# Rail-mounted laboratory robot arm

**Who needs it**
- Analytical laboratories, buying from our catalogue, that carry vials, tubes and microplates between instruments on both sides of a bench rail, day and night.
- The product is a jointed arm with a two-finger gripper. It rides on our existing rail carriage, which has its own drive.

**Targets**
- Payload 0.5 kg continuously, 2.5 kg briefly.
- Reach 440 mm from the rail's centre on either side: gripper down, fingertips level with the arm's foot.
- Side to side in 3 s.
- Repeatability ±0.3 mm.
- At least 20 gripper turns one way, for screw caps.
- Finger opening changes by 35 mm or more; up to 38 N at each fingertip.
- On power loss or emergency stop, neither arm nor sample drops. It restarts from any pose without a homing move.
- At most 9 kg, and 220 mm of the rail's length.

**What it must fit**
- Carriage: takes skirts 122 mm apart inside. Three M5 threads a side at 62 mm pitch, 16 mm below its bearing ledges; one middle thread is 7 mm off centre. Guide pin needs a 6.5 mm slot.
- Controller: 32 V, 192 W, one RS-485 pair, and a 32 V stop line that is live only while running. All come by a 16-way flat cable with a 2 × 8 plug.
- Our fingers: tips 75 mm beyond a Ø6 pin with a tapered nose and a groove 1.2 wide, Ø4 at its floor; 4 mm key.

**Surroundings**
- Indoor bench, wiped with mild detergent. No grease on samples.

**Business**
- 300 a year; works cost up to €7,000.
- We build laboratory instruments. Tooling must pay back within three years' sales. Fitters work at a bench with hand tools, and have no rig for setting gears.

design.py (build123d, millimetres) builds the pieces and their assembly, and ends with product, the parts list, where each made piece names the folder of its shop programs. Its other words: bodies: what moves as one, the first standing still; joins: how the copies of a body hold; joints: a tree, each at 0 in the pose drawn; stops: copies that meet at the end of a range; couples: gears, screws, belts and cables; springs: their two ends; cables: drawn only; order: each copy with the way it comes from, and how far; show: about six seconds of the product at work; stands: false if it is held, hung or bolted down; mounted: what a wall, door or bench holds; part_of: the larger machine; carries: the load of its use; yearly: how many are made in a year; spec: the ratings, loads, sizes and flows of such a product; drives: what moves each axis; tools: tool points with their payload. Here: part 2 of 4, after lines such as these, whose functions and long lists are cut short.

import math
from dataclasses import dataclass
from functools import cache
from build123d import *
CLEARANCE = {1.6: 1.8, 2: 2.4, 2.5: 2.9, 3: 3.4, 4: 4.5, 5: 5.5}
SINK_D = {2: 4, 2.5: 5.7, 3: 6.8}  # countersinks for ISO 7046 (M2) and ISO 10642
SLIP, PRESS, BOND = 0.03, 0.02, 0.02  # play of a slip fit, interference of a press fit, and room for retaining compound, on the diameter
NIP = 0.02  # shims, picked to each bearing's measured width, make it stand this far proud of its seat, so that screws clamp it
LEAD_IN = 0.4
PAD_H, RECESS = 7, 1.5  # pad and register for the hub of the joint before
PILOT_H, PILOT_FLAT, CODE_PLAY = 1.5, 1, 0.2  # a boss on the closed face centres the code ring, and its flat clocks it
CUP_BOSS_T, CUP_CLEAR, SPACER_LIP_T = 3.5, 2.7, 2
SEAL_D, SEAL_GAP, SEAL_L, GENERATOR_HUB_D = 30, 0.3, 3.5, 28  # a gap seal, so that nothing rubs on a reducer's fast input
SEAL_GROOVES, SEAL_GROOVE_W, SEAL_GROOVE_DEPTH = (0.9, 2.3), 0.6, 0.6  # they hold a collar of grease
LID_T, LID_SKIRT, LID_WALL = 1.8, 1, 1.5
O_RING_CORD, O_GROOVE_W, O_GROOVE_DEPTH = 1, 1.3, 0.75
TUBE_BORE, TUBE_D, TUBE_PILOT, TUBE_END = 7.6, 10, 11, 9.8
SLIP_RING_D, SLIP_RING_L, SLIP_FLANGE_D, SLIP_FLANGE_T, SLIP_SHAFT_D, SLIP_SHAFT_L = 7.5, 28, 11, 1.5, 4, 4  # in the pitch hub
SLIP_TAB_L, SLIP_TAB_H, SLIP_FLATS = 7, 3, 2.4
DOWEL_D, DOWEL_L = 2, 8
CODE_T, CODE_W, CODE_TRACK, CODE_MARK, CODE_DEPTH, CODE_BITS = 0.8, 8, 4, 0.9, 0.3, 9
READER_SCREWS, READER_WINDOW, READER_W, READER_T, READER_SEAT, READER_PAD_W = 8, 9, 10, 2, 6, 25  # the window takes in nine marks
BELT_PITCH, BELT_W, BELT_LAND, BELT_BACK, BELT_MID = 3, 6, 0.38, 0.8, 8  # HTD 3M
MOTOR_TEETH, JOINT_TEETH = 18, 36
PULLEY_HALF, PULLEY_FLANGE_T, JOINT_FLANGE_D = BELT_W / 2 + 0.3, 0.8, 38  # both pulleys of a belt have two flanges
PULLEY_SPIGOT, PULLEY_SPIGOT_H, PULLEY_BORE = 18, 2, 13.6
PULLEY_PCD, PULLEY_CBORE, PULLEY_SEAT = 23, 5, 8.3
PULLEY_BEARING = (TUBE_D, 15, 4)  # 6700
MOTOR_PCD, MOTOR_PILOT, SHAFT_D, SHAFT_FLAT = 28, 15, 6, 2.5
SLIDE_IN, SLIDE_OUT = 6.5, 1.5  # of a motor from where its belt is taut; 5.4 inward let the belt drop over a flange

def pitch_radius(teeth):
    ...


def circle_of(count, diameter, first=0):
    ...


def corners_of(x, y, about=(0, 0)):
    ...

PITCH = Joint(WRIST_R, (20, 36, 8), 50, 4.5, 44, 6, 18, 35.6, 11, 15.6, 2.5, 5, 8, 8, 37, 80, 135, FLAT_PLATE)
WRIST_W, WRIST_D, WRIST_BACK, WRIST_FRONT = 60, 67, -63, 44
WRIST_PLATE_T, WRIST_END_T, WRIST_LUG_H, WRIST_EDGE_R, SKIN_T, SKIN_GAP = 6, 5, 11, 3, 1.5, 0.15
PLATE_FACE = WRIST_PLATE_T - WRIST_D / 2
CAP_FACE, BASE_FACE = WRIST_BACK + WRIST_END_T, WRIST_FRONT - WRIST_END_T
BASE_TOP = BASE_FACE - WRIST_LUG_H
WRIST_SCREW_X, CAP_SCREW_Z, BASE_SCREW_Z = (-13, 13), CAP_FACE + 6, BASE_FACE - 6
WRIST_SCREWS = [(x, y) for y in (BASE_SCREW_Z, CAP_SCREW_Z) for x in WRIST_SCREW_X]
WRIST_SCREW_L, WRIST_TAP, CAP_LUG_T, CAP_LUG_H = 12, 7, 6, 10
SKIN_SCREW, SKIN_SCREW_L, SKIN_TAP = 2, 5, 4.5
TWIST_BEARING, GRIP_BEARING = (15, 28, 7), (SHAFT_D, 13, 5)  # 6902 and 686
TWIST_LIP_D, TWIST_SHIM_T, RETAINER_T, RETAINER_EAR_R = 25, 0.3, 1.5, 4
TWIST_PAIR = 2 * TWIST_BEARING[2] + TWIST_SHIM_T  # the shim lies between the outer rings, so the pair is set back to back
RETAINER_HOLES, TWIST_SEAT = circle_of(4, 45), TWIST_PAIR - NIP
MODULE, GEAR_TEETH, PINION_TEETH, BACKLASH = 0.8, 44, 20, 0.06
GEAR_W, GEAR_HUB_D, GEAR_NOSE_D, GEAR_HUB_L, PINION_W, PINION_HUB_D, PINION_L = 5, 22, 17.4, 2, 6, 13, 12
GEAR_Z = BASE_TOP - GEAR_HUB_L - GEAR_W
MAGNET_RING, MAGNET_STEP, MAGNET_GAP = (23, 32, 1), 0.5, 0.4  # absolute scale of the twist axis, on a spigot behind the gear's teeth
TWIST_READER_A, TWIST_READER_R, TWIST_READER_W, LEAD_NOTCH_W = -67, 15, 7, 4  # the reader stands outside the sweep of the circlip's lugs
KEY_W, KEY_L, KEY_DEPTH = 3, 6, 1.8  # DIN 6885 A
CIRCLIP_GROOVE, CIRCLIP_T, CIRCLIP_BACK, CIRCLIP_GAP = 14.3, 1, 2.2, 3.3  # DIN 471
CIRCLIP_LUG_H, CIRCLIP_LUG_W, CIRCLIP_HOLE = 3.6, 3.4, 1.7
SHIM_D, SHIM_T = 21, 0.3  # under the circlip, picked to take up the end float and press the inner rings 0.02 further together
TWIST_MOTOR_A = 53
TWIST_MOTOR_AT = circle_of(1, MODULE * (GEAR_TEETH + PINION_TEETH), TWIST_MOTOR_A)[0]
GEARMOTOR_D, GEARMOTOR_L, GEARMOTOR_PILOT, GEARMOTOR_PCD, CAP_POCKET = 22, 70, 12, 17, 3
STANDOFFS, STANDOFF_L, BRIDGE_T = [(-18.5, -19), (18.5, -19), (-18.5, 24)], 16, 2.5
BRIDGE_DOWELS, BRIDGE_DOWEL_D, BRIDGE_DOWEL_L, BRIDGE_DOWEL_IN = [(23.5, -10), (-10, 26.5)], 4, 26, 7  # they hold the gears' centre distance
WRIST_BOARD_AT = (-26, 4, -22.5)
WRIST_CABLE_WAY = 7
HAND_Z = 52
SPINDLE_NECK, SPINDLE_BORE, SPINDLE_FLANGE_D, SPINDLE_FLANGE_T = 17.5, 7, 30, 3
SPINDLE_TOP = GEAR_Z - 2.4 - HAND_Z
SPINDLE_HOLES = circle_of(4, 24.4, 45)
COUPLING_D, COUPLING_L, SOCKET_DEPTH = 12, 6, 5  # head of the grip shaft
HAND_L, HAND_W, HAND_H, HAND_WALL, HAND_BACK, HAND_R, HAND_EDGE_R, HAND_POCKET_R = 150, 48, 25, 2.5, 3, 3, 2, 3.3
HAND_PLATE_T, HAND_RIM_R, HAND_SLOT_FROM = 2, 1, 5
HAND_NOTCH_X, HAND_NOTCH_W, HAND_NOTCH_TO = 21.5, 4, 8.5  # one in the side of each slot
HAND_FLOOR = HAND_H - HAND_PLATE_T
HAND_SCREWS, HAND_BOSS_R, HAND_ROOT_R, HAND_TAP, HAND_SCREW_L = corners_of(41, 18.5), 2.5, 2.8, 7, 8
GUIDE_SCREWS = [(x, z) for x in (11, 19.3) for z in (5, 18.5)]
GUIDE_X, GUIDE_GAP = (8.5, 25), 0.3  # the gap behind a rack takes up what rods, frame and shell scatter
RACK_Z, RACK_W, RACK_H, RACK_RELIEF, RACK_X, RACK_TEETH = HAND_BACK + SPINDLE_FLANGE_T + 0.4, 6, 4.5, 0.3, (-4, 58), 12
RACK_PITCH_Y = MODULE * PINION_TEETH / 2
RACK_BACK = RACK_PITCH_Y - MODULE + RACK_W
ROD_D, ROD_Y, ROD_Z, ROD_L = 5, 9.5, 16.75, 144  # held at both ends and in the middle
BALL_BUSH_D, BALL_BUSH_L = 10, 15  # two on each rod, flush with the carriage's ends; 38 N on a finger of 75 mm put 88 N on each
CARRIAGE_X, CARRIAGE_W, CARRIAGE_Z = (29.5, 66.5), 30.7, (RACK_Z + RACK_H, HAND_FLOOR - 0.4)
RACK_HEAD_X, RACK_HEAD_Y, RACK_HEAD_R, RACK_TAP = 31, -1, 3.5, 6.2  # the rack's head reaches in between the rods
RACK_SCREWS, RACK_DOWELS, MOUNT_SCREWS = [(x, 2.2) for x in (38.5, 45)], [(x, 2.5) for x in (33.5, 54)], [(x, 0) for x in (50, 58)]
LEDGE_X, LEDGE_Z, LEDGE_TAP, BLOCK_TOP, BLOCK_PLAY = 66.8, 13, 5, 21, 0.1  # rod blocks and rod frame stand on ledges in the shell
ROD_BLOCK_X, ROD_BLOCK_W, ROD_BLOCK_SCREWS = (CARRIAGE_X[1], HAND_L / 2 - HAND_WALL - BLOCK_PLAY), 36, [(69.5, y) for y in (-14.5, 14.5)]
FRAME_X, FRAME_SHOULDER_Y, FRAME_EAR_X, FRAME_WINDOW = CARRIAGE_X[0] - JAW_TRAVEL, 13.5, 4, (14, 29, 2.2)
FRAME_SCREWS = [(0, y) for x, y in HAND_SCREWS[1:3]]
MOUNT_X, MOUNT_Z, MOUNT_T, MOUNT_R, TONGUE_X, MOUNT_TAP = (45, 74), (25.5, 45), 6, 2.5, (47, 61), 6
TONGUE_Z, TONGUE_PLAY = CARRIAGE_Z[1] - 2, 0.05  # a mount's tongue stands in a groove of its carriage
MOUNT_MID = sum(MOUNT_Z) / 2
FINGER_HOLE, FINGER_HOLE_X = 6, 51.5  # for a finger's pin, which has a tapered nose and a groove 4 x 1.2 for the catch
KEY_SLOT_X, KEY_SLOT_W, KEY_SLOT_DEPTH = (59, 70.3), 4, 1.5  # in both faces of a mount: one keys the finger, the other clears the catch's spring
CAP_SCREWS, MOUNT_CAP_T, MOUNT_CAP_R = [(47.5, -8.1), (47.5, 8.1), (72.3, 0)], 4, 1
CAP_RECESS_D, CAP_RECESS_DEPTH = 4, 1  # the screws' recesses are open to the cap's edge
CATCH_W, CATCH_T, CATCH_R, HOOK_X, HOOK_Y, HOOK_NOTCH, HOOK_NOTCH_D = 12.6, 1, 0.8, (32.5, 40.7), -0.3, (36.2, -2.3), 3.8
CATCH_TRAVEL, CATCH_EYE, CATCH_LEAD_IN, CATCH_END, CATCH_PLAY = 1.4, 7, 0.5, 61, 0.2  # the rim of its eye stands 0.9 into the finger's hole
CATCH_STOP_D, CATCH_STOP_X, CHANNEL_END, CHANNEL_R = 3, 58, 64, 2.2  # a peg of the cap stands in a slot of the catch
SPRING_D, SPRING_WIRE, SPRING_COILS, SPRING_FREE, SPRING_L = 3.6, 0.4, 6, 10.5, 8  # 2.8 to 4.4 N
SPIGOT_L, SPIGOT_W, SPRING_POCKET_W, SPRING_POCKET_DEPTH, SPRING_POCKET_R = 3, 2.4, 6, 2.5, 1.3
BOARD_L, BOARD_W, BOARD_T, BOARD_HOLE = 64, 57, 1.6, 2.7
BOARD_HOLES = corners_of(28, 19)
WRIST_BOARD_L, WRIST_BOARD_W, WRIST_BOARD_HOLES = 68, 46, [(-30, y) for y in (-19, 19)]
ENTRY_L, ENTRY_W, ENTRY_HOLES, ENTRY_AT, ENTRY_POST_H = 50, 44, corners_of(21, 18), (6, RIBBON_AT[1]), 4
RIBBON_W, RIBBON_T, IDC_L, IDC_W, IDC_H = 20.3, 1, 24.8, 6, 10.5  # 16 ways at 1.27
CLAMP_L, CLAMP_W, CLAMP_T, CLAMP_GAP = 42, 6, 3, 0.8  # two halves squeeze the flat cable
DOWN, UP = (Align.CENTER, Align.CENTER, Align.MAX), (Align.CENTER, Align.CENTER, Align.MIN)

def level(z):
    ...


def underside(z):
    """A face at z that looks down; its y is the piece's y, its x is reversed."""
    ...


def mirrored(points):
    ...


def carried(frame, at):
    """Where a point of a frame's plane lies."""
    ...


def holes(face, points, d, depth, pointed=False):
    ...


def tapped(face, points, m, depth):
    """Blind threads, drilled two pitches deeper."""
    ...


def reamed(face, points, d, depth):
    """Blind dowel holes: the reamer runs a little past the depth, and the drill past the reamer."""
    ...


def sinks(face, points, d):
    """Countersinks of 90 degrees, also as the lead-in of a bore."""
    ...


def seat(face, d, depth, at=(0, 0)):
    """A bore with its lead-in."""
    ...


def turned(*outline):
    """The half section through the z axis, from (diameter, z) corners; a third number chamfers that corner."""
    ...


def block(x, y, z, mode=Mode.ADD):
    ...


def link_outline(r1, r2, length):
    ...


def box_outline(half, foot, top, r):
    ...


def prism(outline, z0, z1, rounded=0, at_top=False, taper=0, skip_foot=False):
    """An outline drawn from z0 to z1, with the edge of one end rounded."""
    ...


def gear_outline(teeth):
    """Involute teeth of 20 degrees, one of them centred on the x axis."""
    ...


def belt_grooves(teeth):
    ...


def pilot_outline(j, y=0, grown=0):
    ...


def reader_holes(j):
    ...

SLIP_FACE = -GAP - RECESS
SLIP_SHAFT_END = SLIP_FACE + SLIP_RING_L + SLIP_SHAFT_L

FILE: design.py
def lid_outline(j):
    bore, skirt, outside = SEAL_D + 2 * SEAL_GAP, j.spline_d + SLIP, j.spline_d + 2 * LID_WALL
    boss = bore + 2 * LID_WALL
    return [(bore, 0), (skirt, 0), (skirt, -LID_SKIRT, 0.3), (outside, -LID_SKIRT), (outside, LID_T, 0.3), (boss, LID_T), (boss, SEAL_L, 0.2), (bore, SEAL_L, 0.3)]


def o_groove(j):
    """Inner and outer diameter of the groove in a lid's face."""
    return j.o_ring + O_RING_CORD - O_GROOVE_W, j.o_ring + O_RING_CORD + O_GROOVE_W


def make_lid(j):
    """Its skirt centres it on the circular spline; its O-ring and the narrow gap round the seal sleeve keep the grease in."""
    with BuildPart() as lid:
        revolve(turned(*lid_outline(j)), Axis.Z)
        add(make_ring(*o_groove(j), O_GROOVE_DEPTH), mode=Mode.SUBTRACT)
        holes(level(LID_T), j.spline_holes, CLEARANCE[3], LID_T)
    return lid.part


def code_of(count):
    """A ring of marks from a shift register, in which no nine neighbours occur twice. It starts with a dark mark and ends with a bright one."""
    bits = [0] * (CODE_BITS - 1) + [1]
    while len(bits) < 2 ** (CODE_BITS + 1):
        bits.append(bits[-CODE_BITS] ^ bits[-5])
    start = next(n for n in range(2**CODE_BITS) if bits[n:n + CODE_BITS - 1] == bits[n + count:n + count + CODE_BITS - 1])
    ring = bits[start:start + count]
    edge = next(n for n in range(count) if ring[n] > ring[n - 1])
    return ring[edge:] + ring[:edge]


def code_marks(j):
    """The angles between which each dark mark lies."""
    code = code_of(round(2 * math.pi * j.code_r / CODE_MARK))
    step = 2 * math.pi / len(code)
    return [(n * step, code.index(0, n) * step) for n, mark in enumerate(code) if mark > code[n - 1]]


def code_ring_blank(j):
    with BuildPart() as ring:
        with BuildSketch():
            Circle(j.code_r + CODE_W / 2)
            add(pilot_outline(j, grown=CODE_PLAY / 2), mode=Mode.SUBTRACT)
        extrude(amount=CODE_T)
    return ring.part


def make_code_ring(j):
    """A single-track absolute scale of dark marks, engraved in bright steel. It tells which turn the motor is in; the motor's encoder, absolute within that turn, then gives the exact angle."""
    inner, outer = j.code_r - CODE_TRACK / 2, j.code_r + CODE_TRACK / 2
    at = lambda r, a: (r * math.cos(a), r * math.sin(a))
    with BuildPart() as ring:
        add(code_ring_blank(j))
        with BuildSketch(level(CODE_T)):
            add([Face(Wire.make_polygon([at(inner, a), at(outer, a), at(outer, b), at(inner, b)])) for a, b in code_marks(j)])
        extrude(amount=-CODE_DEPTH, mode=Mode.SUBTRACT)
    return ring.part


PULLEY_D, PULLEY_HOLES = 2 * (pitch_radius(JOINT_TEETH) - BELT_LAND), circle_of(3, PULLEY_PCD)
TEETH_Z = (BELT_MID - PULLEY_HALF, BELT_MID + PULLEY_HALF)
SLEEVE_FLANGE_Z, PULLEY_H = TEETH_Z[0] - PULLEY_FLANGE_T, TEETH_Z[1] + PULLEY_FLANGE_T


SLEEVE_OUTLINE = [(PULLEY_SPIGOT, 0), (SEAL_D, 0, 0.3), (SEAL_D, SLEEVE_FLANGE_Z), (JOINT_FLANGE_D, SLEEVE_FLANGE_Z), (JOINT_FLANGE_D, TEETH_Z[0], 0.3), (PULLEY_SPIGOT, TEETH_Z[0], LEAD_IN)]
SEAL_GROOVE_D = SEAL_D - 2 * SEAL_GROOVE_DEPTH


def make_seal_sleeve():
    """Clamped between wave generator and pulley, it runs in the lid without touching. Its flange guides the belt, and flings off what creeps through the gap."""
    with BuildPart() as sleeve:
        revolve(turned(*SLEEVE_OUTLINE), Axis.Z)
        with Locations(*[(0, 0, z) for z in SEAL_GROOVES]):
            add(make_ring(SEAL_GROOVE_D, JOINT_FLANGE_D, SEAL_GROOVE_W), mode=Mode.SUBTRACT)
        holes(level(TEETH_Z[0]), PULLEY_HOLES, CLEARANCE[2.5], TEETH_Z[0])
    return sleeve.part


def pulley_outline(stub=0):
    """The stub is what the mill holds it by, until it is faced off."""
    spigot, bore, top = PULLEY_SPIGOT - SLIP, PULLEY_BEARING[1] + BOND, PULLEY_H + stub
    return [(PULLEY_BORE, -PULLEY_SPIGOT_H), (spigot, -PULLEY_SPIGOT_H, 0.3), (spigot, TEETH_Z[0]), (PULLEY_D, TEETH_Z[0]), (PULLEY_D, TEETH_Z[1]), (JOINT_FLANGE_D, TEETH_Z[1], 0.3),
            (JOINT_FLANGE_D, top), (bore, top, LEAD_IN), (bore, 0), (PULLEY_BORE, 0)]


def make_joint_pulley():
    with BuildPart() as pulley:
        revolve(turned(*pulley_outline()), Axis.Z)
        extrude(belt_grooves(JOINT_TEETH), TEETH_Z[1], mode=Mode.SUBTRACT)
        holes(level(PULLEY_H), PULLEY_HOLES, PULLEY_CBORE, PULLEY_H - PULLEY_SEAT)
        holes(level(PULLEY_H), PULLEY_HOLES, CLEARANCE[2.5], PULLEY_H)
    return pulley.part


MOTOR_HOLES = circle_of(4, MOTOR_PCD)


def motor_plate_blank(size):
    """Its slots let the motor come in for fitting the belt, and set the belt's tension."""
    with BuildPart() as plate:
        with BuildSketch():
            RectangleRounded(size.w, size.h, 5)
            Circle(MOTOR_PILOT / 2 + 0.1, mode=Mode.SUBTRACT)
            with Locations(*MOTOR_HOLES):
                Circle(CLEARANCE[3] / 2, mode=Mode.SUBTRACT)
            with Locations(*corners_of(*size.slots)):
                SlotCenterToCenter(SLIDE_IN + SLIDE_OUT, CLEARANCE[3], rotation=90, mode=Mode.SUBTRACT)
        extrude(amount=size.t)
    return plate.part


def make_motor_plate(size):
    with BuildPart() as plate:
        add(motor_plate_blank(size))
        if size.tapped:
            holes(level(size.t), size.tapped, 2.5, size.t)
    return plate.part


# ================================================================ wrist
def make_wrist_plate():
    """Like a link, it has z from its outer face inward and y toward the hand."""
    with BuildPart() as plate:
        block((-WRIST_W / 2, WRIST_W / 2), (CAP_FACE, BASE_FACE), (0, WRIST_PLATE_T))
        fillet(plate.edges().filter_by(Axis.Y).group_by(Axis.Z)[0], WRIST_EDGE_R)
        seat(underside(0), PITCH.flange_d, RECESS)
        holes(level(WRIST_PLATE_T), PITCH.link_holes, CLEARANCE[PITCH.hub_m], WRIST_PLATE_T)
        holes(level(WRIST_PLATE_T), [PITCH.dowel], DOWEL_D + SLIP, WRIST_PLATE_T)
        seat(level(WRIST_PLATE_T), WRIST_CABLE_WAY, WRIST_PLATE_T)
        holes(underside(RECESS), [(0, 0)], SLIP_FLANGE_D + 0.2, SLIP_FLANGE_T - NIP)  # it clamps the slip ring's flange to the hub
        holes(level(WRIST_PLATE_T), [(0, -PITCH.code_r)], READER_WINDOW, WRIST_PLATE_T)
        holes(level(WRIST_PLATE_T), [(x, -y) for x, y in reader_holes(PITCH)], 2.5, WRIST_PLATE_T)
        holes(level(WRIST_PLATE_T), WRIST_SCREWS, CLEARANCE[3], WRIST_PLATE_T)
        sinks(underside(0), WRIST_SCREWS, SINK_D[3])
    return plate.part


def wrist_outline():
    with BuildSketch() as outline:
        RectangleRounded(WRIST_W, WRIST_D, WRIST_EDGE_R + 0.5)
    return outline.sketch


INSIDE_X, INSIDE_Y = WRIST_W / 2 - SKIN_T - SKIN_GAP, WRIST_D / 2 - SKIN_T
PLATE_SIDE = Plane(origin=(0, PLATE_FACE, 0), x_dir=(1, 0, 0), z_dir=(0, -1, 0))
COVER_SIDE = Plane(origin=(0, INSIDE_Y, 0), x_dir=(-1, 0, 0), z_dir=(0, 1, 0))


def base_block_outline():
    with BuildSketch() as outline, Locations((0, (PLATE_FACE + INSIDE_Y) / 2)):
        RectangleRounded(2 * INSIDE_X, INSIDE_Y - PLATE_FACE, 3)
    return outline.sketch


def make_wrist_base():
    top = underside(BASE_TOP)
    with BuildPart() as base:
        add(prism(wrist_outline(), BASE_FACE, WRIST_FRONT, WRIST_EDGE_R, at_top=True))
        add(prism(base_block_outline(), BASE_TOP, BASE_FACE))
        seat(top, TWIST_BEARING[1], TWIST_SEAT)
        holes(top, [(0, 0)], TWIST_LIP_D, WRIST_FRONT - BASE_TOP)
        tapped(top, mirrored(RETAINER_HOLES + STANDOFFS), 3, WRIST_TAP)
        reamed(top, mirrored(BRIDGE_DOWELS), BRIDGE_DOWEL_D - PRESS, BRIDGE_DOWEL_IN)
        tapped(PLATE_SIDE, [(x, BASE_SCREW_Z) for x in WRIST_SCREW_X], 3, WRIST_TAP)
        tapped(COVER_SIDE, [(0, BASE_SCREW_Z)], SKIN_SCREW, SKIN_TAP)
    return base.part


BOARD_FACE_X = WRIST_BOARD_AT[0] + BOARD_T
CAP_BOARD_HOLES = [(WRIST_BOARD_AT[1] - y, WRIST_BOARD_AT[2] + x) for x, y in WRIST_BOARD_HOLES]
GEARMOTORS_AT = [(0, 0), TWIST_MOTOR_AT]
CAP_POST, CAP_ROOT_R = 6, 2.2


def cap_lug_outline():
    """Lugs for the screws of the plate and of the cover, and two posts for the board; one post grows out of the plate's lug."""
    (low, _), (high, _) = sorted(CAP_BOARD_HOLES)
    post_x, lug_y = BOARD_FACE_X + CAP_POST / 2, PLATE_FACE + CAP_LUG_T
    with BuildSketch() as lugs:
        with Locations((0, PLATE_FACE + CAP_LUG_T / 2)):
            RectangleRounded(2 * INSIDE_X, CAP_LUG_T, 1)
        with Locations((0, INSIDE_Y - CAP_LUG_T / 2)):
            RectangleRounded(8, CAP_LUG_T, 1)
        with Locations((post_x, high)):
            RectangleRounded(CAP_POST, CAP_POST, 0.5)
        with Locations((post_x, low + CAP_POST / 2)):
            RectangleRounded(CAP_POST, 2 * CAP_POST, 0.5, align=(Align.CENTER, Align.MAX))
        fillet([v for v in lugs.vertices() if abs(v.Y - lug_y) < 0.01 and abs(v.X - post_x) < CAP_POST / 2 + 0.01], CAP_ROOT_R)
    return lugs.sketch


def make_wrist_cap():
    with BuildPart() as cap:
        add(prism(wrist_outline(), WRIST_BACK, CAP_FACE, WRIST_EDGE_R))
        add(prism(cap_lug_outline(), CAP_FACE, CAP_FACE + CAP_LUG_H))
        holes(level(CAP_FACE), GEARMOTORS_AT, GEARMOTOR_D, CAP_POCKET)  # room for the encoders
        holes(PLATE_SIDE, [(x, CAP_SCREW_Z) for x in WRIST_SCREW_X], 3, CAP_LUG_T)
        holes(COVER_SIDE, [(0, CAP_SCREW_Z)], SKIN_SCREW, CAP_LUG_T)
        holes(Plane.YZ.offset(BOARD_FACE_X + CAP_POST), CAP_BOARD_HOLES, 2.5, CAP_POST)
    return cap.part


SKIN_BEND_R, SKIN_SCREWS = WRIST_EDGE_R + 0.5 - SKIN_T, [(0, BASE_SCREW_Z), (0, CAP_SCREW_Z)]


def make_wrist_cover():
    with BuildPart() as skin:
        extrude(level(CAP_FACE + SKIN_GAP) * box_outline(WRIST_W / 2, PLATE_FACE + SKIN_GAP, WRIST_D / 2, SKIN_BEND_R + SKIN_T), BASE_FACE - CAP_FACE - 2 * SKIN_GAP, dir=(0, 0, 1))
        extrude(level(CAP_FACE) * box_outline(WRIST_W / 2 - SKIN_T, PLATE_FACE, INSIDE_Y, SKIN_BEND_R), BASE_FACE - CAP_FACE, dir=(0, 0, 1), mode=Mode.SUBTRACT)
        holes(COVER_SIDE.offset(SKIN_T), SKIN_SCREWS, CLEARANCE[SKIN_SCREW], SKIN_T)
        sinks(COVER_SIDE.offset(SKIN_T), SKIN_SCREWS, SINK_D[SKIN_SCREW])
    return skin.part


def make_retainer():
    """Its screws stand outside the twist gear."""
    with BuildPart() as retainer:
        with BuildSketch():
            Polygon(*RETAINER_HOLES, align=None)
            offset(amount=RETAINER_EAR_R)
            Circle(TWIST_LIP_D / 2, mode=Mode.SUBTRACT)
            with Locations(*RETAINER_HOLES):
                Circle(CLEARANCE[3] / 2, mode=Mode.SUBTRACT)
        extrude(amount=RETAINER_T)
    return retainer.part


GEARMOTOR_HOLES = circle_of(3, GEARMOTOR_PCD, TWIST_MOTOR_A + 60)
READER_EARS = [(x, 0) for x in (-READER_SCREWS, READER_SCREWS)]
TWIST_READER_ON = Rot(0, 0, TWIST_READER_A - 90) * Pos(0, TWIST_READER_R)  # its y points away from the axis
TWIST_READER_HOLES = [carried(TWIST_READER_ON, ear) for ear in READER_EARS]
LEAD_NOTCH_AT = circle_of(1, 2 * TWIST_READER_R + TWIST_READER_W + 10, TWIST_READER_A)[0]


def bridge_blank():
    """What the laser cuts: the slot holds the foot of the wrist's board, and the notch takes the twist reader's lead."""
    with BuildPart() as bridge:
        with BuildSketch():
            with Locations((0, WRIST_BOARD_AT[1])):
                RectangleRounded(2 * INSIDE_X - 0.2, 55, 3)
            with Locations(*GEARMOTORS_AT), Locations(*GEARMOTOR_HOLES):
                Circle(CLEARANCE[2] / 2, mode=Mode.SUBTRACT)
            with Locations(*STANDOFFS):
                Circle(CLEARANCE[3] / 2, mode=Mode.SUBTRACT)
            with Locations((BOARD_FACE_X - BOARD_T / 2, WRIST_BOARD_AT[1])):
                Rectangle(BOARD_T + 0.3, WRIST_BOARD_W + 1, mode=Mode.SUBTRACT)
            with Locations(LEAD_NOTCH_AT):
                Circle(LEAD_NOTCH_W / 2, mode=Mode.SUBTRACT)
                Rectangle(LEAD_NOTCH_W, 2 * LEAD_NOTCH_W, align=(Align.CENTER, Align.MAX), mode=Mode.SUBTRACT)
        extrude(amount=BRIDGE_T)
    return bridge.part


def make_bridge():
    """It carries both gearmotors in reamed pilots, which two dowels locate to the spindle's bearings."""
    top = level(BRIDGE_T)
    with BuildPart() as bridge:
        add(bridge_blank())
        holes(top, GEARMOTORS_AT, GEARMOTOR_PILOT + SLIP, BRIDGE_T)
        holes(top, BRIDGE_DOWELS, BRIDGE_DOWEL_D + SLIP, BRIDGE_T)
        holes(top, TWIST_READER_HOLES, 2.5, BRIDGE_T)
    return bridge.part


FLANGE_FACE = HAND_BACK + SPINDLE_FLANGE_T
SPINDLE_SHOULDER, GEAR_FACE = BASE_TOP + TWIST_PAIR - HAND_Z, GEAR_Z - HAND_Z
KEY_Z = GEAR_FACE + (GEAR_W + GEAR_HUB_L) / 2
SPINDLE_D = TWIST_BEARING[0] - 0.01
CIRCLIP_Z = GEAR_FACE - SHIM_T - CIRCLIP_T


def spindle_outline(stock=0):
    """The stock is what the lathe leaves on the bearing seat for grinding."""
    d, groove_end, neck, bore, floor = SPINDLE_D + 2 * stock, CIRCLIP_Z + CIRCLIP_T + 0.1, SPINDLE_NECK - SLIP, GRIP_BEARING[1] + BOND, FLANGE_FACE - GRIP_BEARING[2]
    return [(SPINDLE_BORE, SPINDLE_TOP), (d, SPINDLE_TOP, LEAD_IN + stock), (d, CIRCLIP_Z), (CIRCLIP_GROOVE, CIRCLIP_Z), (CIRCLIP_GROOVE, groove_end), (d, groove_end),
            (d, SPINDLE_SHOULDER), (neck, SPINDLE_SHOULDER, 0.2), (neck, HAND_BACK), (SPINDLE_FLANGE_D, HAND_BACK, 0.2), (SPINDLE_FLANGE_D, FLANGE_FACE, 0.2),
            (bore, FLANGE_FACE, 0.3), (bore, floor), (11, floor), (11, floor - 0.5), (SPINDLE_BORE, floor - 0.5)]


def make_spindle():
    with BuildPart() as spindle:
        revolve(turned(*spindle_outline()), Axis.Z)
        holes(level(FLANGE_FACE), SPINDLE_HOLES, 2.5, SPINDLE_FLANGE_T)
        with BuildSketch(Plane.YZ.offset(TWIST_BEARING[0] / 2 - KEY_DEPTH)), Locations((0, KEY_Z)):
            SlotOverall(KEY_L, KEY_W, rotation=90)
        extrude(amount=KEY_DEPTH, mode=Mode.SUBTRACT)
    return spindle.part


GEAR_OUTLINE = [(TWIST_BEARING[0], 0, 0.3), (MAGNET_RING[0] - BOND, 0), (MAGNET_RING[0] - BOND, MAGNET_STEP), (MODULE * (GEAR_TEETH + 2), MAGNET_STEP, 0.2), (MODULE * (GEAR_TEETH + 2), GEAR_W, 0.2),
                (GEAR_HUB_D, GEAR_W), (GEAR_HUB_D, GEAR_W + GEAR_HUB_L - 0.5), (GEAR_NOSE_D, GEAR_W + GEAR_HUB_L - 0.5), (GEAR_NOSE_D, GEAR_W + GEAR_HUB_L), (TWIST_BEARING[0], GEAR_W + GEAR_HUB_L, 0.3)]
KEYWAY_TO = TWIST_BEARING[0] / 2 + KEY_W - KEY_DEPTH + 0.2


def make_twist_gear():
    with BuildPart() as gear:
        revolve(turned(*GEAR_OUTLINE), Axis.Z)
        extrude(gear_outline(GEAR_TEETH), GEAR_W + GEAR_HUB_L, dir=(0, 0, 1), mode=Mode.INTERSECT)
        block((0, KEYWAY_TO), (-KEY_W / 2, KEY_W / 2), (0, GEAR_W + GEAR_HUB_L), Mode.SUBTRACT)
    return gear.part


PINION_OUTLINE = [(SHAFT_D, 0, 0.3), (MODULE * (PINION_TEETH + 2), 0, 0.2), (MODULE * (PINION_TEETH + 2), PINION_W, 0.2), (PINION_HUB_D, PINION_W), (PINION_HUB_D, PINION_L, 0.3), (SHAFT_D, PINION_L, 0.3)]
PINION_SCREW_Z = (PINION_W + PINION_L) / 2


def make_pinion():
    """One turns the twist gear, the other moves the racks."""
    with BuildPart() as pinion:
        revolve(turned(*PINION_OUTLINE), Axis.Z)
        extrude(gear_outline(PINION_TEETH), PINION_L, dir=(0, 0, 1), mode=Mode.INTERSECT)
        holes(Plane.YZ.offset(PINION_HUB_D / 2), [(0, PINION_SCREW_Z)], 3, PINION_HUB_D / 2)
    return pinion.part

COUPLING_TOP, GRIP_SHAFT_END = SPINDLE_TOP - 0.3 - COUPLING_L, RACK_Z + PINION_L
COUPLING_SCREW_Z, GRIP_FLAT_Z = COUPLING_TOP + 2.7, GRIP_SHAFT_END - 6
GRIP_SHAFT_OUTLINE = [(0, COUPLING_TOP + SOCKET_DEPTH), (SHAFT_D, COUPLING_TOP + SOCKET_DEPTH), (SHAFT_D, COUPLING_TOP, 0.3), (COUPLING_D, COUPLING_TOP, 0.3), (COUPLING_D, COUPLING_TOP + COUPLING_L, 0.3),
                      (SHAFT_D - BOND, COUPLING_TOP + COUPLING_L), (SHAFT_D - BOND, GRIP_SHAFT_END, LEAD_IN), (0, GRIP_SHAFT_END)]


def make_grip_shaft():
    with BuildPart() as shaft:
        revolve(turned(*GRIP_SHAFT_OUTLINE), Axis.Z)
        holes(Plane.YZ.offset(COUPLING_D / 2), [(0, COUPLING_SCREW_Z)], 2.5, COUPLING_D / 2)
        block((SHAFT_FLAT, SHAFT_D), (-SHAFT_D, SHAFT_D), (GRIP_FLAT_Z, GRIP_SHAFT_END), Mode.SUBTRACT)
    return shaft.part


# ================================================================ hand
def hand_outline():
    with BuildSketch() as outline:
        RectangleRounded(HAND_L, HAND_W, HAND_R)
    return outline.sketch


def hand_opening(play=0):
    with BuildSketch() as opening:
        RectangleRounded(HAND_L - 2 * (HAND_WALL + play), HAND_W - 2 * (HAND_WALL + play), HAND_POCKET_R)
    return opening.sketch


def hand_pocket(under_ledges=False):
    """Bosses for the plate's screws stand on the long walls. Lower down there are two more for the rod frame, and a ledge at each end."""
    bosses = HAND_SCREWS + FRAME_SCREWS * under_ledges
    with BuildSketch() as pocket:
        RectangleRounded(2 * LEDGE_X if under_ledges else HAND_L - 2 * HAND_WALL, HAND_W - 2 * HAND_WALL, HAND_POCKET_R)
        with Locations(*[(x, y + math.copysign(HAND_BOSS_R, y)) for x, y in bosses]):
            SlotCenterToCenter(2 * HAND_BOSS_R, 2 * HAND_BOSS_R, rotation=90, mode=Mode.SUBTRACT)
        fillet([v for v in pocket.vertices() if abs(v.Y) > HAND_W / 2 - HAND_WALL - 0.01 and any(abs(v.X - x) < 2 * HAND_BOSS_R for x, y in bosses)], HAND_ROOT_R)
    return pocket.sketch


def hand_side(way):
    """The long faces, each with x toward its rack guide."""
    return Plane(origin=(0, way * HAND_W / 2, 0), x_dir=(way, 0, 0), z_dir=(0, way, 0))


LEDGE_SCREWS = ROD_BLOCK_SCREWS + mirrored(ROD_BLOCK_SCREWS) + FRAME_SCREWS


def make_hand_shell():
    with BuildPart() as shell:
        add(prism(hand_outline(), 0, HAND_H, HAND_EDGE_R))
        fillet(shell.edges().group_by(Axis.Z)[-1], HAND_RIM_R)
        add(prism(hand_opening(), HAND_FLOOR, HAND_H), mode=Mode.SUBTRACT)
        add(prism(hand_pocket(), LEDGE_Z, HAND_FLOOR), mode=Mode.SUBTRACT)
        add(prism(hand_pocket(under_ledges=True), HAND_BACK, LEDGE_Z), mode=Mode.SUBTRACT)
        seat(level(HAND_BACK), SPINDLE_NECK, HAND_BACK)
        holes(level(HAND_BACK), SPINDLE_HOLES, CLEARANCE[2.5], HAND_BACK)
        sinks(underside(0), SPINDLE_HOLES, SINK_D[2.5])
        tapped(level(HAND_FLOOR), HAND_SCREWS, 2, HAND_TAP)
        tapped(level(LEDGE_Z), LEDGE_SCREWS, 2.5, LEDGE_TAP)
        for way in (-1, 1):
            holes(hand_side(way), [(x, -z) for x, z in GUIDE_SCREWS], CLEARANCE[2], HAND_WALL)
            sinks(hand_side(way), [(x, -z) for x, z in GUIDE_SCREWS], SINK_D[2])
    return shell.part


def make_hand_plate():
    slot = (HAND_SLOT_FROM, HAND_L / 2)  # open under the mounts, so that the plate lifts off with the jaws braked
    with BuildPart() as plate:
        with BuildSketch():
            add(hand_opening(0.2))
            with Locations(*HAND_SCREWS):
                Circle(CLEARANCE[2] / 2, mode=Mode.SUBTRACT)
            with GridLocations(sum(slot), 0, 2, 1):
                RectangleRounded(slot[1] - slot[0], MOUNT_T + 1, 1, mode=Mode.SUBTRACT)
            with GridLocations(2 * HAND_NOTCH_X, 0, 2, 1):
                RectangleRounded(HAND_NOTCH_W, HAND_NOTCH_TO, 1, align=(Align.CENTER, Align.MIN), mode=Mode.SUBTRACT)
        extrude(amount=HAND_PLATE_T)
        sinks(level(HAND_PLATE_T), HAND_SCREWS, SINK_D[2])
    return plate.part


GUIDE_Y, GUIDE_Z = (RACK_BACK + GUIDE_GAP, HAND_W / 2 - HAND_WALL), (HAND_BACK, HAND_FLOOR - 0.5)
GUIDE_NOSE_Z, GUIDE_STEP_Y, GUIDE_LEAD_IN = CARRIAGE_Z[0] - RACK_RELIEF, CARRIAGE_W / 2 + 0.4, 1


def make_rack_guide():
    """Its nose stands clear behind a rack, and keeps it from jumping a tooth; the carriage passes over it."""
    with BuildPart() as guide:
        block(GUIDE_X, GUIDE_Y, GUIDE_Z)
        block(GUIDE_X, (GUIDE_Y[0], GUIDE_STEP_Y), (GUIDE_NOSE_Z, GUIDE_Z[1]), Mode.SUBTRACT)
        chamfer(guide.edges().group_by(Axis.Y)[0].sort_by(Axis.Z)[-1], GUIDE_LEAD_IN)
        holes(hand_side(1).offset(-HAND_WALL), [(x, -z) for x, z in GUIDE_SCREWS], 2, GUIDE_Y[1] - GUIDE_Y[0])
    return guide.part


RODS = [(y, ROD_Z) for y in (-ROD_Y, ROD_Y)]
ROD_SEAT_D, BUSH_SEAT_D, BLOCK_H = ROD_D + BOND, BALL_BUSH_D + BOND, BLOCK_TOP - LEDGE_Z


def make_rod_block():
    """It holds the ends of the rods, and stops the opening jaw."""
    with BuildPart() as holder:
        block(ROD_BLOCK_X, (-ROD_BLOCK_W / 2, ROD_BLOCK_W / 2), (LEDGE_Z, BLOCK_TOP))
        holes(Plane.YZ.offset(ROD_BLOCK_X[1]), RODS, ROD_SEAT_D, ROD_BLOCK_X[1] - ROD_BLOCK_X[0])
        holes(level(BLOCK_TOP), ROD_BLOCK_SCREWS, CLEARANCE[2.5], BLOCK_H)
    return holder.part


def frame_outline():
    ear = GUIDE_Y[1] - BLOCK_PLAY / 2
    side = [(FRAME_EAR_X, -ear), (FRAME_X, -FRAME_SHOULDER_Y), (FRAME_X, FRAME_SHOULDER_Y), (FRAME_EAR_X, ear)]
    with BuildSketch() as outline:
        Polygon(*side, *mirrored(side)[::-1], align=None)
    return outline.sketch


def make_rod_frame():
    """It holds the middle of the rods on both sides of the pinion's hub, and stops the closing jaws. The shell's walls centre it."""
    with BuildPart() as frame:
        add(prism(frame_outline(), LEDGE_Z, BLOCK_TOP))
        chamfer(frame.edges().group_by(Axis.Z)[0], LEAD_IN)
        with BuildSketch(level(LEDGE_Z)):
            RectangleRounded(*FRAME_WINDOW)
        extrude(amount=BLOCK_H, mode=Mode.SUBTRACT)
        holes(Plane.YZ.offset(FRAME_X), RODS, ROD_SEAT_D, 2 * FRAME_X)
        holes(level(BLOCK_TOP), FRAME_SCREWS, CLEARANCE[2.5], BLOCK_H)
    return frame.part


MOUNT_CBORE, MOUNT_CBORE_DEPTH, TONGUE_GROOVE, RACK_DOWEL_HOLE = 5, 5, MOUNT_T + TONGUE_PLAY, DOWEL_L / 2 + 1


def make_carriage():
    top = underside(CARRIAGE_Z[0])
    with BuildPart() as carriage:
        block(CARRIAGE_X, (-CARRIAGE_W / 2, CARRIAGE_W / 2), CARRIAGE_Z)
        block(CARRIAGE_X, (-TONGUE_GROOVE / 2, TONGUE_GROOVE / 2), (TONGUE_Z, CARRIAGE_Z[1]), Mode.SUBTRACT)
        chamfer(carriage.edges().filter_by(Axis.X).group_by(Axis.Z)[-1].sort_by(Axis.Y)[1:3], LEAD_IN)
        holes(Plane.YZ.offset(CARRIAGE_X[1]), RODS, BUSH_SEAT_D, CARRIAGE_X[1] - CARRIAGE_X[0])
        holes(top, mirrored(MOUNT_SCREWS), CLEARANCE[2.5], CARRIAGE_Z[1] - CARRIAGE_Z[0])
        holes(top, mirrored(MOUNT_SCREWS), MOUNT_CBORE, MOUNT_CBORE_DEPTH)
        tapped(top, mirrored(RACK_SCREWS), 2.5, RACK_TAP)
        holes(top, mirrored(RACK_DOWELS), DOWEL_D - PRESS, RACK_DOWEL_HOLE, pointed=True)
    return carriage.part


def rack_outline():
    tip = RACK_PITCH_Y - MODULE
    with BuildSketch() as outline:
        Polygon((RACK_X[0], tip), (RACK_HEAD_X, tip), (RACK_HEAD_X, RACK_HEAD_Y), (RACK_X[1], RACK_HEAD_Y), (RACK_X[1], RACK_BACK), (RACK_X[0], RACK_BACK), align=None)
        fillet(outline.vertices().sort_by_distance((RACK_HEAD_X, tip, 0))[0], RACK_HEAD_R)
    return outline.sketch


def make_rack():
    """Two dowels set it in mesh; its toothed length is relieved, to pass under the other carriage."""
    step, slope = math.pi * MODULE, math.tan(math.radians(20))
    half = lambda depth: step / 4 + BACKLASH / 2 - depth * slope
    tip, root = RACK_PITCH_Y - MODULE, RACK_PITCH_Y + 1.25 * MODULE
    with BuildPart() as rack:
        add(prism(rack_outline(), RACK_Z, CARRIAGE_Z[0]))
        block((RACK_X[0], RACK_HEAD_X), (RACK_HEAD_Y, RACK_BACK), (CARRIAGE_Z[0] - RACK_RELIEF, CARRIAGE_Z[0]), Mode.SUBTRACT)
        with BuildSketch(level(RACK_Z)), Locations(*[((n - 1) * step, 0) for n in range(RACK_TEETH)]):
            Polygon((-half(-MODULE), tip), (half(-MODULE), tip), (half(1.25 * MODULE), root), (-half(1.25 * MODULE), root), align=None)
        extrude(amount=RACK_H, mode=Mode.SUBTRACT)
        holes(level(CARRIAGE_Z[0]), RACK_SCREWS, CLEARANCE[2.5], RACK_H)
        holes(level(CARRIAGE_Z[0]), RACK_DOWELS, DOWEL_D + SLIP, RACK_H)
    return rack.part


def mount_outline(tongue=False):
    """A finger mount seen along its cross hole, about its middle height."""
    half = (MOUNT_Z[1] - MOUNT_Z[0]) / 2
    with BuildSketch() as outline:
        Polygon((MOUNT_X[0], -half), (MOUNT_X[1], -half), (MOUNT_X[1], half), (MOUNT_X[0], half), align=None)
        fillet(outline.vertices().group_by(Axis.X)[-1], MOUNT_R)
        if tongue:
            Polygon((TONGUE_X[0], TONGUE_Z - MOUNT_MID), (TONGUE_X[1], TONGUE_Z - MOUNT_MID), (TONGUE_X[1], 0), (TONGUE_X[0], 0), align=None)
    return outline.sketch


def key_slot():
    with BuildSketch() as slot, Locations((sum(KEY_SLOT_X) / 2, 0)):
        SlotOverall(KEY_SLOT_X[1] - KEY_SLOT_X[0], KEY_SLOT_W)
    return slot.sketch


TONGUE_END = Plane(origin=(0, TONGUE_Z - MOUNT_MID, MOUNT_T / 2), x_dir=(1, 0, 0), z_dir=(0, -1, 0))
MOUNT_FACES = [level(MOUNT_T), Plane(origin=(0, 0, 0), x_dir=(1, 0, 0), z_dir=(0, 0, -1))]


def make_finger_mount():
    """Both its faces are alike, as the two jaws have their catches on the same side of the hand."""
    with BuildPart() as mount:
        add(prism(mount_outline(tongue=True), 0, MOUNT_T))
        holes(level(MOUNT_T), [(FINGER_HOLE_X, 0)], FINGER_HOLE, MOUNT_T)
        for face in MOUNT_FACES:
            sinks(face, [(FINGER_HOLE_X, 0)], FINGER_HOLE + 2 * LEAD_IN)
            extrude(face * key_slot(), KEY_SLOT_DEPTH, dir=-face.z_dir, mode=Mode.SUBTRACT)
        holes(level(MOUNT_T), CAP_SCREWS, 1.6, MOUNT_T)
        tapped(TONGUE_END, MOUNT_SCREWS, 2.5, MOUNT_TAP)
    return mount.part


CATCH_EYE_AT, CHANNEL_DEPTH = (FINGER_HOLE_X - CATCH_TRAVEL, 0), CATCH_T + CATCH_PLAY


def catch_blank():
    (tip, step_x), half, stop = HOOK_X, CATCH_W / 2, CATCH_STOP_D + CATCH_PLAY
    with BuildPart() as catch:
        with BuildSketch() as flat:
            Polygon((tip, -half), (CATCH_END, -half), (CATCH_END, half), (step_x, half), (step_x, HOOK_Y), (tip, HOOK_Y), align=None)
            fillet(flat.vertices(), CATCH_R)
            with Locations((CATCH_END, 0)):
                RectangleRounded(2 * SPIGOT_L, SPIGOT_W, CATCH_R)
            with Locations((HOOK_NOTCH[0], 0)):
                SlotCenterToCenter(-2 * HOOK_NOTCH[1], HOOK_NOTCH_D, rotation=90, mode=Mode.SUBTRACT)
            with Locations(CATCH_EYE_AT):
                Circle(CATCH_EYE / 2, mode=Mode.SUBTRACT)
            with Locations((CATCH_STOP_X - CATCH_TRAVEL / 2, 0)):
                SlotOverall(CATCH_STOP_D + CATCH_TRAVEL, stop, mode=Mode.SUBTRACT)
        extrude(amount=CATCH_T)
    return catch.part


def make_finger_catch():
    """It slides between mount and cap. A finger's pin pushes it aside by the countersink of its eye, and its spring drives it into the pin's groove; pressing the hook in frees the finger."""
    with BuildPart() as catch:
        add(catch_blank())
        sinks(underside(0), mirrored([CATCH_EYE_AT]), CATCH_EYE + 2 * CATCH_LEAD_IN)
    return catch.part


def catch_channel():
    """It runs out of the cap's inner end."""
    with BuildSketch() as channel, Locations((CHANNEL_END, 0)):
        RectangleRounded(CHANNEL_END - HOOK_X[1], CATCH_W + CATCH_PLAY, CHANNEL_R, align=(Align.MAX, Align.CENTER))
    return channel.sketch


def spring_pocket():
    with BuildSketch() as pocket, Locations((CATCH_END + SPRING_L, 0)):
        RectangleRounded(SPRING_L + 0.5, SPRING_POCKET_W, SPRING_POCKET_R, align=(Align.MAX, Align.CENTER))
    return pocket.sketch


def make_mount_cap():
    """It guides the catch, seats its spring, and ends its travel both ways."""
    with BuildPart() as cap:
        add(prism(mount_outline(), 0, MOUNT_CAP_T, MOUNT_CAP_R, at_top=True))
        add(prism(catch_channel(), 0, CHANNEL_DEPTH), mode=Mode.SUBTRACT)
        add(prism(spring_pocket(), 0, SPRING_POCKET_DEPTH), mode=Mode.SUBTRACT)
        with Locations((CATCH_STOP_X, 0)):
            Cylinder(CATCH_STOP_D / 2, CHANNEL_DEPTH, align=UP)
        holes(level(MOUNT_CAP_T), [(FINGER_HOLE_X, 0)], FINGER_HOLE, MOUNT_CAP_T)
        holes(level(MOUNT_CAP_T), CAP_SCREWS, CLEARANCE[1.6], MOUNT_CAP_T)
        holes(level(MOUNT_CAP_T), CAP_SCREWS, CAP_RECESS_D, CAP_RECESS_DEPTH)
    return cap.part


def make_catch_spring():
    return make_ring(SPRING_D - 2 * SPRING_WIRE, SPRING_D, SPRING_L)


# ================================================================ boards
def bare_board(length, width, mounting):
    with BuildPart() as board:
        with BuildSketch():
            Rectangle(length, width)
            with Locations(*mounting):
                Circle(BOARD_HOLE / 2, mode=Mode.SUBTRACT)
        extrude(amount=BOARD_T)
    return board.part


def make_joint_board():
    return bare_board(BOARD_L, BOARD_W, BOARD_HOLES)


def make_forearm_board():
    return bare_board(BOARD_L, BOARD_W, BOARD_HOLES)


def make_wrist_board():
    return bare_board(WRIST_BOARD_L, WRIST_BOARD_W, WRIST_BOARD_HOLES)


def make_entry_board():
    return bare_board(ENTRY_L, ENTRY_W, ENTRY_HOLES)


CLAMP_HOLES, CLAMP_GROOVE = [(0, y) for x, y in ENTRY_HOLES if x < 0], RIBBON_W + 0.7


def make_cable_clamp():
    """One half of the flat cable's strain relief."""
    with BuildPart() as clamp:
        Box(CLAMP_W, CLAMP_L, CLAMP_T, align=DOWN)
        Box(CLAMP_W, CLAMP_GROOVE, CLAMP_GAP / 2, align=DOWN, mode=Mode.SUBTRACT)
        holes(level(0), CLAMP_HOLES, CLEARANCE[2.5], CLAMP_T)
    return clamp.part


# ================================================================ bought parts
CAP_HEAD = {2: (3.8, 1.5), 2.5: (4.5, 2), 3: (5.5, 2.5), 4: (7, 3), 5: (8.5, 4)}  # ISO 4762: head, key
BUTTON_HEAD = {2: (3.8, 1.2, 1.3), 2.5: (4.7, 1.4, 1.5), 3: (5.7, 1.65, 2), 4: (7.6, 2.2, 2.5)}  # ISO 7380: head, height, key
PAN_HEAD = {1.6: (3.2, 1.3), 2: (4, 1.6)}  # ISO 7045
SUNK_HEAD = {2: (3.8, 1.3), 2.5: (5.6, 1.5), 3: (6.7, 2)}  # ISO 7046 (M2) and ISO 10642: head, key


def hex_socket(z, key, depth):
    with BuildSketch(level(z)) as socket:
        RegularPolygon(key / 2, 6, major_radius=False)
    extrude(socket.sketch, -depth, mode=Mode.SUBTRACT)


@cache
def make_cap_screw(m, length):
    head, key = CAP_HEAD[m]
    with BuildPart() as screw:
        revolve(turned((0, -length), (m, -length, 0.12 * m), (m, 0), (head, 0), (head, m, 0.1 * m), (0, m)), Axis.Z)
        hex_socket(m, key, 0.55 * m)
    return screw.part


def domed_section(m, length, head, height):
    with BuildSketch(Plane.XZ) as section:
        with BuildLine():
            Polyline((0.22 * head, height), (0, height), (0, -length), (0.38 * m, -length), (m / 2, 0.12 * m - length), (m / 2, 0), (head / 2, 0), (head / 2, 0.2 * height))
            RadiusArc((head / 2, 0.2 * height), (0.22 * head, height), -0.55 * head)
        make_face()
    return section.sketch


@cache
def make_button_screw(m, length):
    head, height, key = BUTTON_HEAD[m]
    with BuildPart() as screw:
        revolve(domed_section(m, length, head, height), Axis.Z)
        hex_socket(height, key, 0.6 * height)
    return screw.part


def cross_recess(z, across, depth):
    with Locations(*[Location((0, 0, z), (0, 0, turn)) for turn in (0, 90)]):
        Box(across, across / 4, depth, align=DOWN, mode=Mode.SUBTRACT)


@cache
def make_pan_screw(m, length):
    head, height = PAN_HEAD[m]
    with BuildPart() as screw:
        revolve(domed_section(m, length, head, height), Axis.Z)
        cross_recess(height, head / 2, height / 2)
    return screw.part


@cache
def make_sunk_screw(m, length, crossed=False):
    head, key = SUNK_HEAD[m]
    with BuildPart() as screw:
        revolve(turned((0, -length), (m, -length, 0.1 * m), (m, (m - head) / 2), (head, 0), (0, 0)), Axis.Z)
        cross_recess(0, head / 2, 0.4 * m) if crossed else hex_socket(0, key, 0.44 * m)
    return screw.part


@cache
def make_set_screw(m, length):
    with BuildPart() as screw:
        revolve(turned((0, -length), (m, -length, 0.12 * m), (m, 0), (0, 0)), Axis.Z)
        hex_socket(0, m / 2, 0.4 * length)
    return screw.part


@cache
def make_pin(d, length):
    with BuildPart() as pin:
        revolve(turned((0, 0), (d, 0, 0.1 * d), (d, length, 0.1 * d), (0, length)), Axis.Z)
    return pin.part


STUD_L = 6


def standoff_tap(length):
    return min(length - 3, 10)


def make_standoff(m, length):
    with BuildPart() as standoff:
        with BuildSketch():
            RegularPolygon((m + 2.5) / 2, 6, major_radius=False)
        extrude(amount=length)
        Cylinder(m / 2, STUD_L, align=DOWN)
        holes(level(length), [(0, 0)], m, standoff_tap(length))
    return standoff.part


def make_key():
    with BuildPart() as key:
        with BuildSketch(Plane.YZ):
            SlotOverall(KEY_L - 0.1, KEY_W, rotation=90)
        extrude(amount=KEY_W)
    return key.part


def make_ring(inside, outside, t, arc=360):
    with BuildPart() as ring:
        revolve(turned((inside, 0), (outside, 0), (outside, t), (inside, t)), Axis.Z, arc)
    return ring.part


def make_o_ring(inside):
    with BuildPart() as ring:
        Torus((inside + O_RING_CORD) / 2, O_RING_CORD / 2)
    return ring.part


def make_circlip():
    """It thins toward its lugs."""
    inner, across = CIRCLIP_GROOVE / 2, (CIRCLIP_GAP + CIRCLIP_LUG_W) / 2
    reach, hanging = inner + CIRCLIP_LUG_H, (Align.CENTER, Align.MAX)
    with BuildPart() as ring:
        with BuildSketch():
            with Locations((0, 0.2 * CIRCLIP_BACK)):
                Circle(inner + 0.8 * CIRCLIP_BACK)
            Rectangle(CIRCLIP_GAP + 2 * CIRCLIP_LUG_W, reach, align=hanging)
            Circle(reach, mode=Mode.INTERSECT)
            Circle(inner, mode=Mode.SUBTRACT)
            Rectangle(CIRCLIP_GAP, 2 * reach, align=hanging, mode=Mode.SUBTRACT)
            with Locations(*[(x, -math.sqrt((reach - CIRCLIP_HOLE) ** 2 - x**2)) for x in (-across, across)]):
                Circle(CIRCLIP_HOLE / 2, mode=Mode.SUBTRACT)
        extrude(amount=CIRCLIP_T)
    return ring.part


def make_ball_bush():
    with BuildPart() as bush:
        revolve(turned((ROD_D + 0.04, 0), (BALL_BUSH_D, 0, 0.15), (BALL_BUSH_D, BALL_BUSH_L, 0.15), (ROD_D + 0.04, BALL_BUSH_L)), Axis.Z)
    return bush.part


def make_slip_ring():
    """The capsule, which turns with the wrist."""
    end, bore = SLIP_FACE + SLIP_RING_L, SLIP_SHAFT_D + SHAFT_PLAY
    with BuildPart() as capsule:
        revolve(turned((0, SLIP_FACE - SLIP_FLANGE_T), (SLIP_FLANGE_D, SLIP_FACE - SLIP_FLANGE_T, 0.2), (SLIP_FLANGE_D, SLIP_FACE), (SLIP_RING_D, SLIP_FACE), (SLIP_RING_D, end, 0.3), (bore, end), (bore, 0), (0, 0)), Axis.Z)
    return capsule.part


def make_slip_ring_shaft():
    """It ends in a drive tab."""
    neck = SLIP_SHAFT_END - SLIP_TAB_H
    with BuildPart() as shaft:
        revolve(turned((0, 0.1), (SLIP_SHAFT_D, 0.1), (SLIP_SHAFT_D, neck), (SLIP_TAB_L, neck), (SLIP_TAB_L, SLIP_SHAFT_END, 0.3), (0, SLIP_SHAFT_END)), Axis.Z)
        for way in (-1, 1):
            block((way * SLIP_FLATS / 2, way * SLIP_SHAFT_D), (-SLIP_SHAFT_D, SLIP_SHAFT_D), (neck, SLIP_SHAFT_END), Mode.SUBTRACT)
    return shaft.part


def make_ball_bearing_ring(size, outer, balls=False):
    """The shields are drawn as part of the outer ring, and the row of balls as a ridge on the inner."""
    bore, outside, width = size
    split, ball = bore + 0.32 * (outside - bore), 0.2 * (outside - bore)
    corners = [(split + 0.4, 0), (outside, 0, 0.2), (outside, width, 0.2), (split + 0.4, width)] if outer else [(bore, 0, 0.2), (split, 0), (split, width), (bore, width, 0.2)]
    with BuildPart() as ring:
        revolve(turned(*corners), Axis.Z)
        if balls:
            with Locations((0, 0, width / 2)):
                Torus((split + ball / 2) / 2, ball / 2 + 0.03 * outer, mode=Mode.SUBTRACT if outer else Mode.ADD)
    return ring.part


def make_roller_bearing_ring(j, outer):
    """The row of crossed rollers is drawn as a ridge on the inner ring."""
    bore, outside, width = j.bearing
    track, mid, h = (bore + outside) / 2 - 0.3, width / 2, 0.26 * width
    if outer:
        corners = [(track + 0.5, 0), (outside, 0, 0.4), (outside, width, 0.4), (track + 0.5, width), (track + 0.5, mid + h - 0.15), (track + 2 * h + 0.2, mid), (track + 0.5, mid - h + 0.15)]
    else:
        corners = [(bore, 0, 0.4), (track - 0.5, 0), (track - 0.5, mid - h), (track, mid - h), (track + 2 * h, mid), (track, mid + h), (track - 0.5, mid + h), (track - 0.5, width), (bore, width, 0.4)]
    with BuildPart() as ring:
        revolve(turned(*corners), Axis.Z)
    return ring.part


def make_circular_spline(j):
    with BuildPart() as spline:
        revolve(turned((j.cup_d + 0.1, j.spline_z), (j.spline_d - 0.02, j.spline_z, 0.3), (j.spline_d - 0.02, j.top, 0.3), (j.cup_d + 0.1, j.top)), Axis.Z)
        holes(level(j.top), j.spline_holes, CLEARANCE[3], j.spline_w)
    return spline.part


def make_flexspline(j):
    z, boss, floor = j.bearing_top, j.bearing[0] + 5, j.bearing_top + CUP_CLEAR
    with BuildPart() as cup:
        revolve(turned((TUBE_PILOT, z), (boss, z), (boss, floor), (j.cup_d, floor, 0.4), (j.cup_d, j.top - 0.3), (j.cup_d - 1, j.top - 0.3), (j.cup_d - 1, floor + 0.6), (boss, floor + 0.6),
                       (boss, z + CUP_BOSS_T), (TUBE_PILOT, z + CUP_BOSS_T)), Axis.Z)
        holes(level(z + CUP_BOSS_T), j.cup_holes, CLEARANCE[j.hub_m], CUP_BOSS_T)
    return cup.part


def make_wave_generator(j):
    rim, low = j.cup_d - 1.1, -j.spline_w
    with BuildPart() as generator:
        revolve(turned((PULLEY_SPIGOT, low), (rim, low, 0.3), (rim, -0.4), (GENERATOR_HUB_D, -0.4), (GENERATOR_HUB_D, 0), (PULLEY_SPIGOT, 0, 0.3)), Axis.Z)
        holes(level(0), PULLEY_HOLES, 2.5, j.spline_w)
    return generator.part


def belt_point(j, s, h):
    """The point s along the loop, clockwise from the top of the motor's pulley, and h outside the pitch line."""
    r1, r2 = pitch_radius(MOTOR_TEETH), pitch_radius(JOINT_TEETH)
    a = math.asin((r1 - r2) / j.centres)
    run, wrap = j.centres * math.cos(a), r2 * (math.pi - 2 * a)
    if s < run:
        return (r1 + h) * math.sin(a) + s * math.cos(a), (r1 + h) * math.cos(a) - s * math.sin(a)
    if s < run + wrap:
        t = math.pi / 2 - a - (s - run) / r2
        return j.centres + (r2 + h) * math.cos(t), (r2 + h) * math.sin(t)
    if (s := s - run - wrap) < run:
        return j.centres + (r2 + h) * math.sin(a) - s * math.cos(a), -(r2 + h) * math.cos(a) - s * math.sin(a)
    t = a - math.pi / 2 - (s - run) / r1
    return (r1 + h) * math.cos(t), (r1 + h) * math.sin(t)


def belt_phases(j):
    """The angles at which the motor's and the joint's pulley take a tooth, from the line between them."""
    x1, y1 = belt_point(j, (j.belt_teeth - 3.5) * BELT_PITCH, 0)
    x2, y2 = belt_point(j, (j.centres // BELT_PITCH + 6.5) * BELT_PITCH, 0)
    return math.degrees(math.atan2(y1, x1)), math.degrees(math.atan2(y2, x2 - j.centres))


def make_belt(j):
    tooth = ((-0.85, 0.04), (-0.45, -1.1), (0.45, -1.1), (0.85, 0.04))
    inside = [belt_point(j, (k + 0.5) * BELT_PITCH + u, h - BELT_LAND) for k in range(j.belt_teeth) for u, h in tooth]
    back = Rot(0, 0, -90) * link_outline(pitch_radius(MOTOR_TEETH) + BELT_BACK, pitch_radius(JOINT_TEETH) + BELT_BACK, j.centres)
    with BuildPart() as belt:
        extrude(Face(back.wire(), [Wire.make_polygon(inside)]), BELT_W / 2, dir=(0, 0, 1), both=True)
    return belt.part


PULLEY_FLANGE_D, PULLEY_HUB_D, PULLEY_END, PULLEY_SCREW_Z = 21, 13, 8.2, 6.1


def make_motor_pulley():
    out = PULLEY_HALF + PULLEY_FLANGE_T
    with BuildPart() as pulley:
        Cylinder(pitch_radius(MOTOR_TEETH) - BELT_LAND, 2 * PULLEY_HALF)
        extrude(belt_grooves(MOTOR_TEETH), PULLEY_HALF, both=True, mode=Mode.SUBTRACT)
        revolve(turned((0, -out), (PULLEY_FLANGE_D, -out), (PULLEY_FLANGE_D, -PULLEY_HALF), (0, -PULLEY_HALF)), Axis.Z)
        revolve(turned((0, PULLEY_HALF), (PULLEY_FLANGE_D, PULLEY_HALF), (PULLEY_FLANGE_D, out), (PULLEY_HUB_D, out), (PULLEY_HUB_D, PULLEY_END, 0.3), (0, PULLEY_END)), Axis.Z)
        holes(level(PULLEY_END), [(0, 0)], SHAFT_D, PULLEY_END + out)
        holes(Plane.YZ.offset(PULLEY_HUB_D / 2), [(0, PULLEY_SCREW_Z)], 3, PULLEY_HUB_D / 2)
    return pulley.part


MOTOR_FACE_TAP, SHAFT_PLAY = 5, 0.06


def armature_room(size):
    """Its diameter, and the heights between which it lies."""
    d, length = size
    return 0.7 * d, -min(7, 0.55 * length), min(3, 0.15 * length) - length


def make_motor_case(size):
    """Its face is at z = 0, and its shaft points up."""
    (d, length), (room, front, back), bore = size, armature_room(size), SHAFT_D + SHAFT_PLAY
    with BuildPart() as case:
        revolve(turned((bore, 1.5), (MOTOR_PILOT, 1.5, 0.3), (MOTOR_PILOT, 0), (d, 0, 0.5), (d, -length, 0.5), (bore, -length), (bore, back), (room, back), (room, front), (bore, front)), Axis.Z)
        holes(level(0), MOTOR_HOLES, 3, MOTOR_FACE_TAP)
    return case.part


def make_motor_rotor(size, plate, rear):
    (room, front, back), tip, shaft, end = armature_room(size), plate.t + plate.to_belt + PULLEY_END, SHAFT_D - 0.01, -size[1] - rear
    with BuildPart() as rotor:
        revolve(turned((0, tip), (shaft, tip, 0.3), (shaft, front - 0.1), (room - 1, front - 0.1), (room - 1, back + 0.1), (shaft, back + 0.1), (shaft, end), (0, end)), Axis.Z)
        block((SHAFT_FLAT, SHAFT_D), (-SHAFT_D, SHAFT_D), (tip - 8, tip), Mode.SUBTRACT)
    return rotor.part


def make_brake(size):
    (d, length), bore = size, SHAFT_D + SHAFT_PLAY
    with BuildPart() as brake:
        revolve(turned((bore, 0), (d, 0, 0.3), (d, -2), (d - 4, -2), (d - 4, -4), (d, -4), (d, -length, 0.5), (bore, -length)), Axis.Z)
    return brake.part
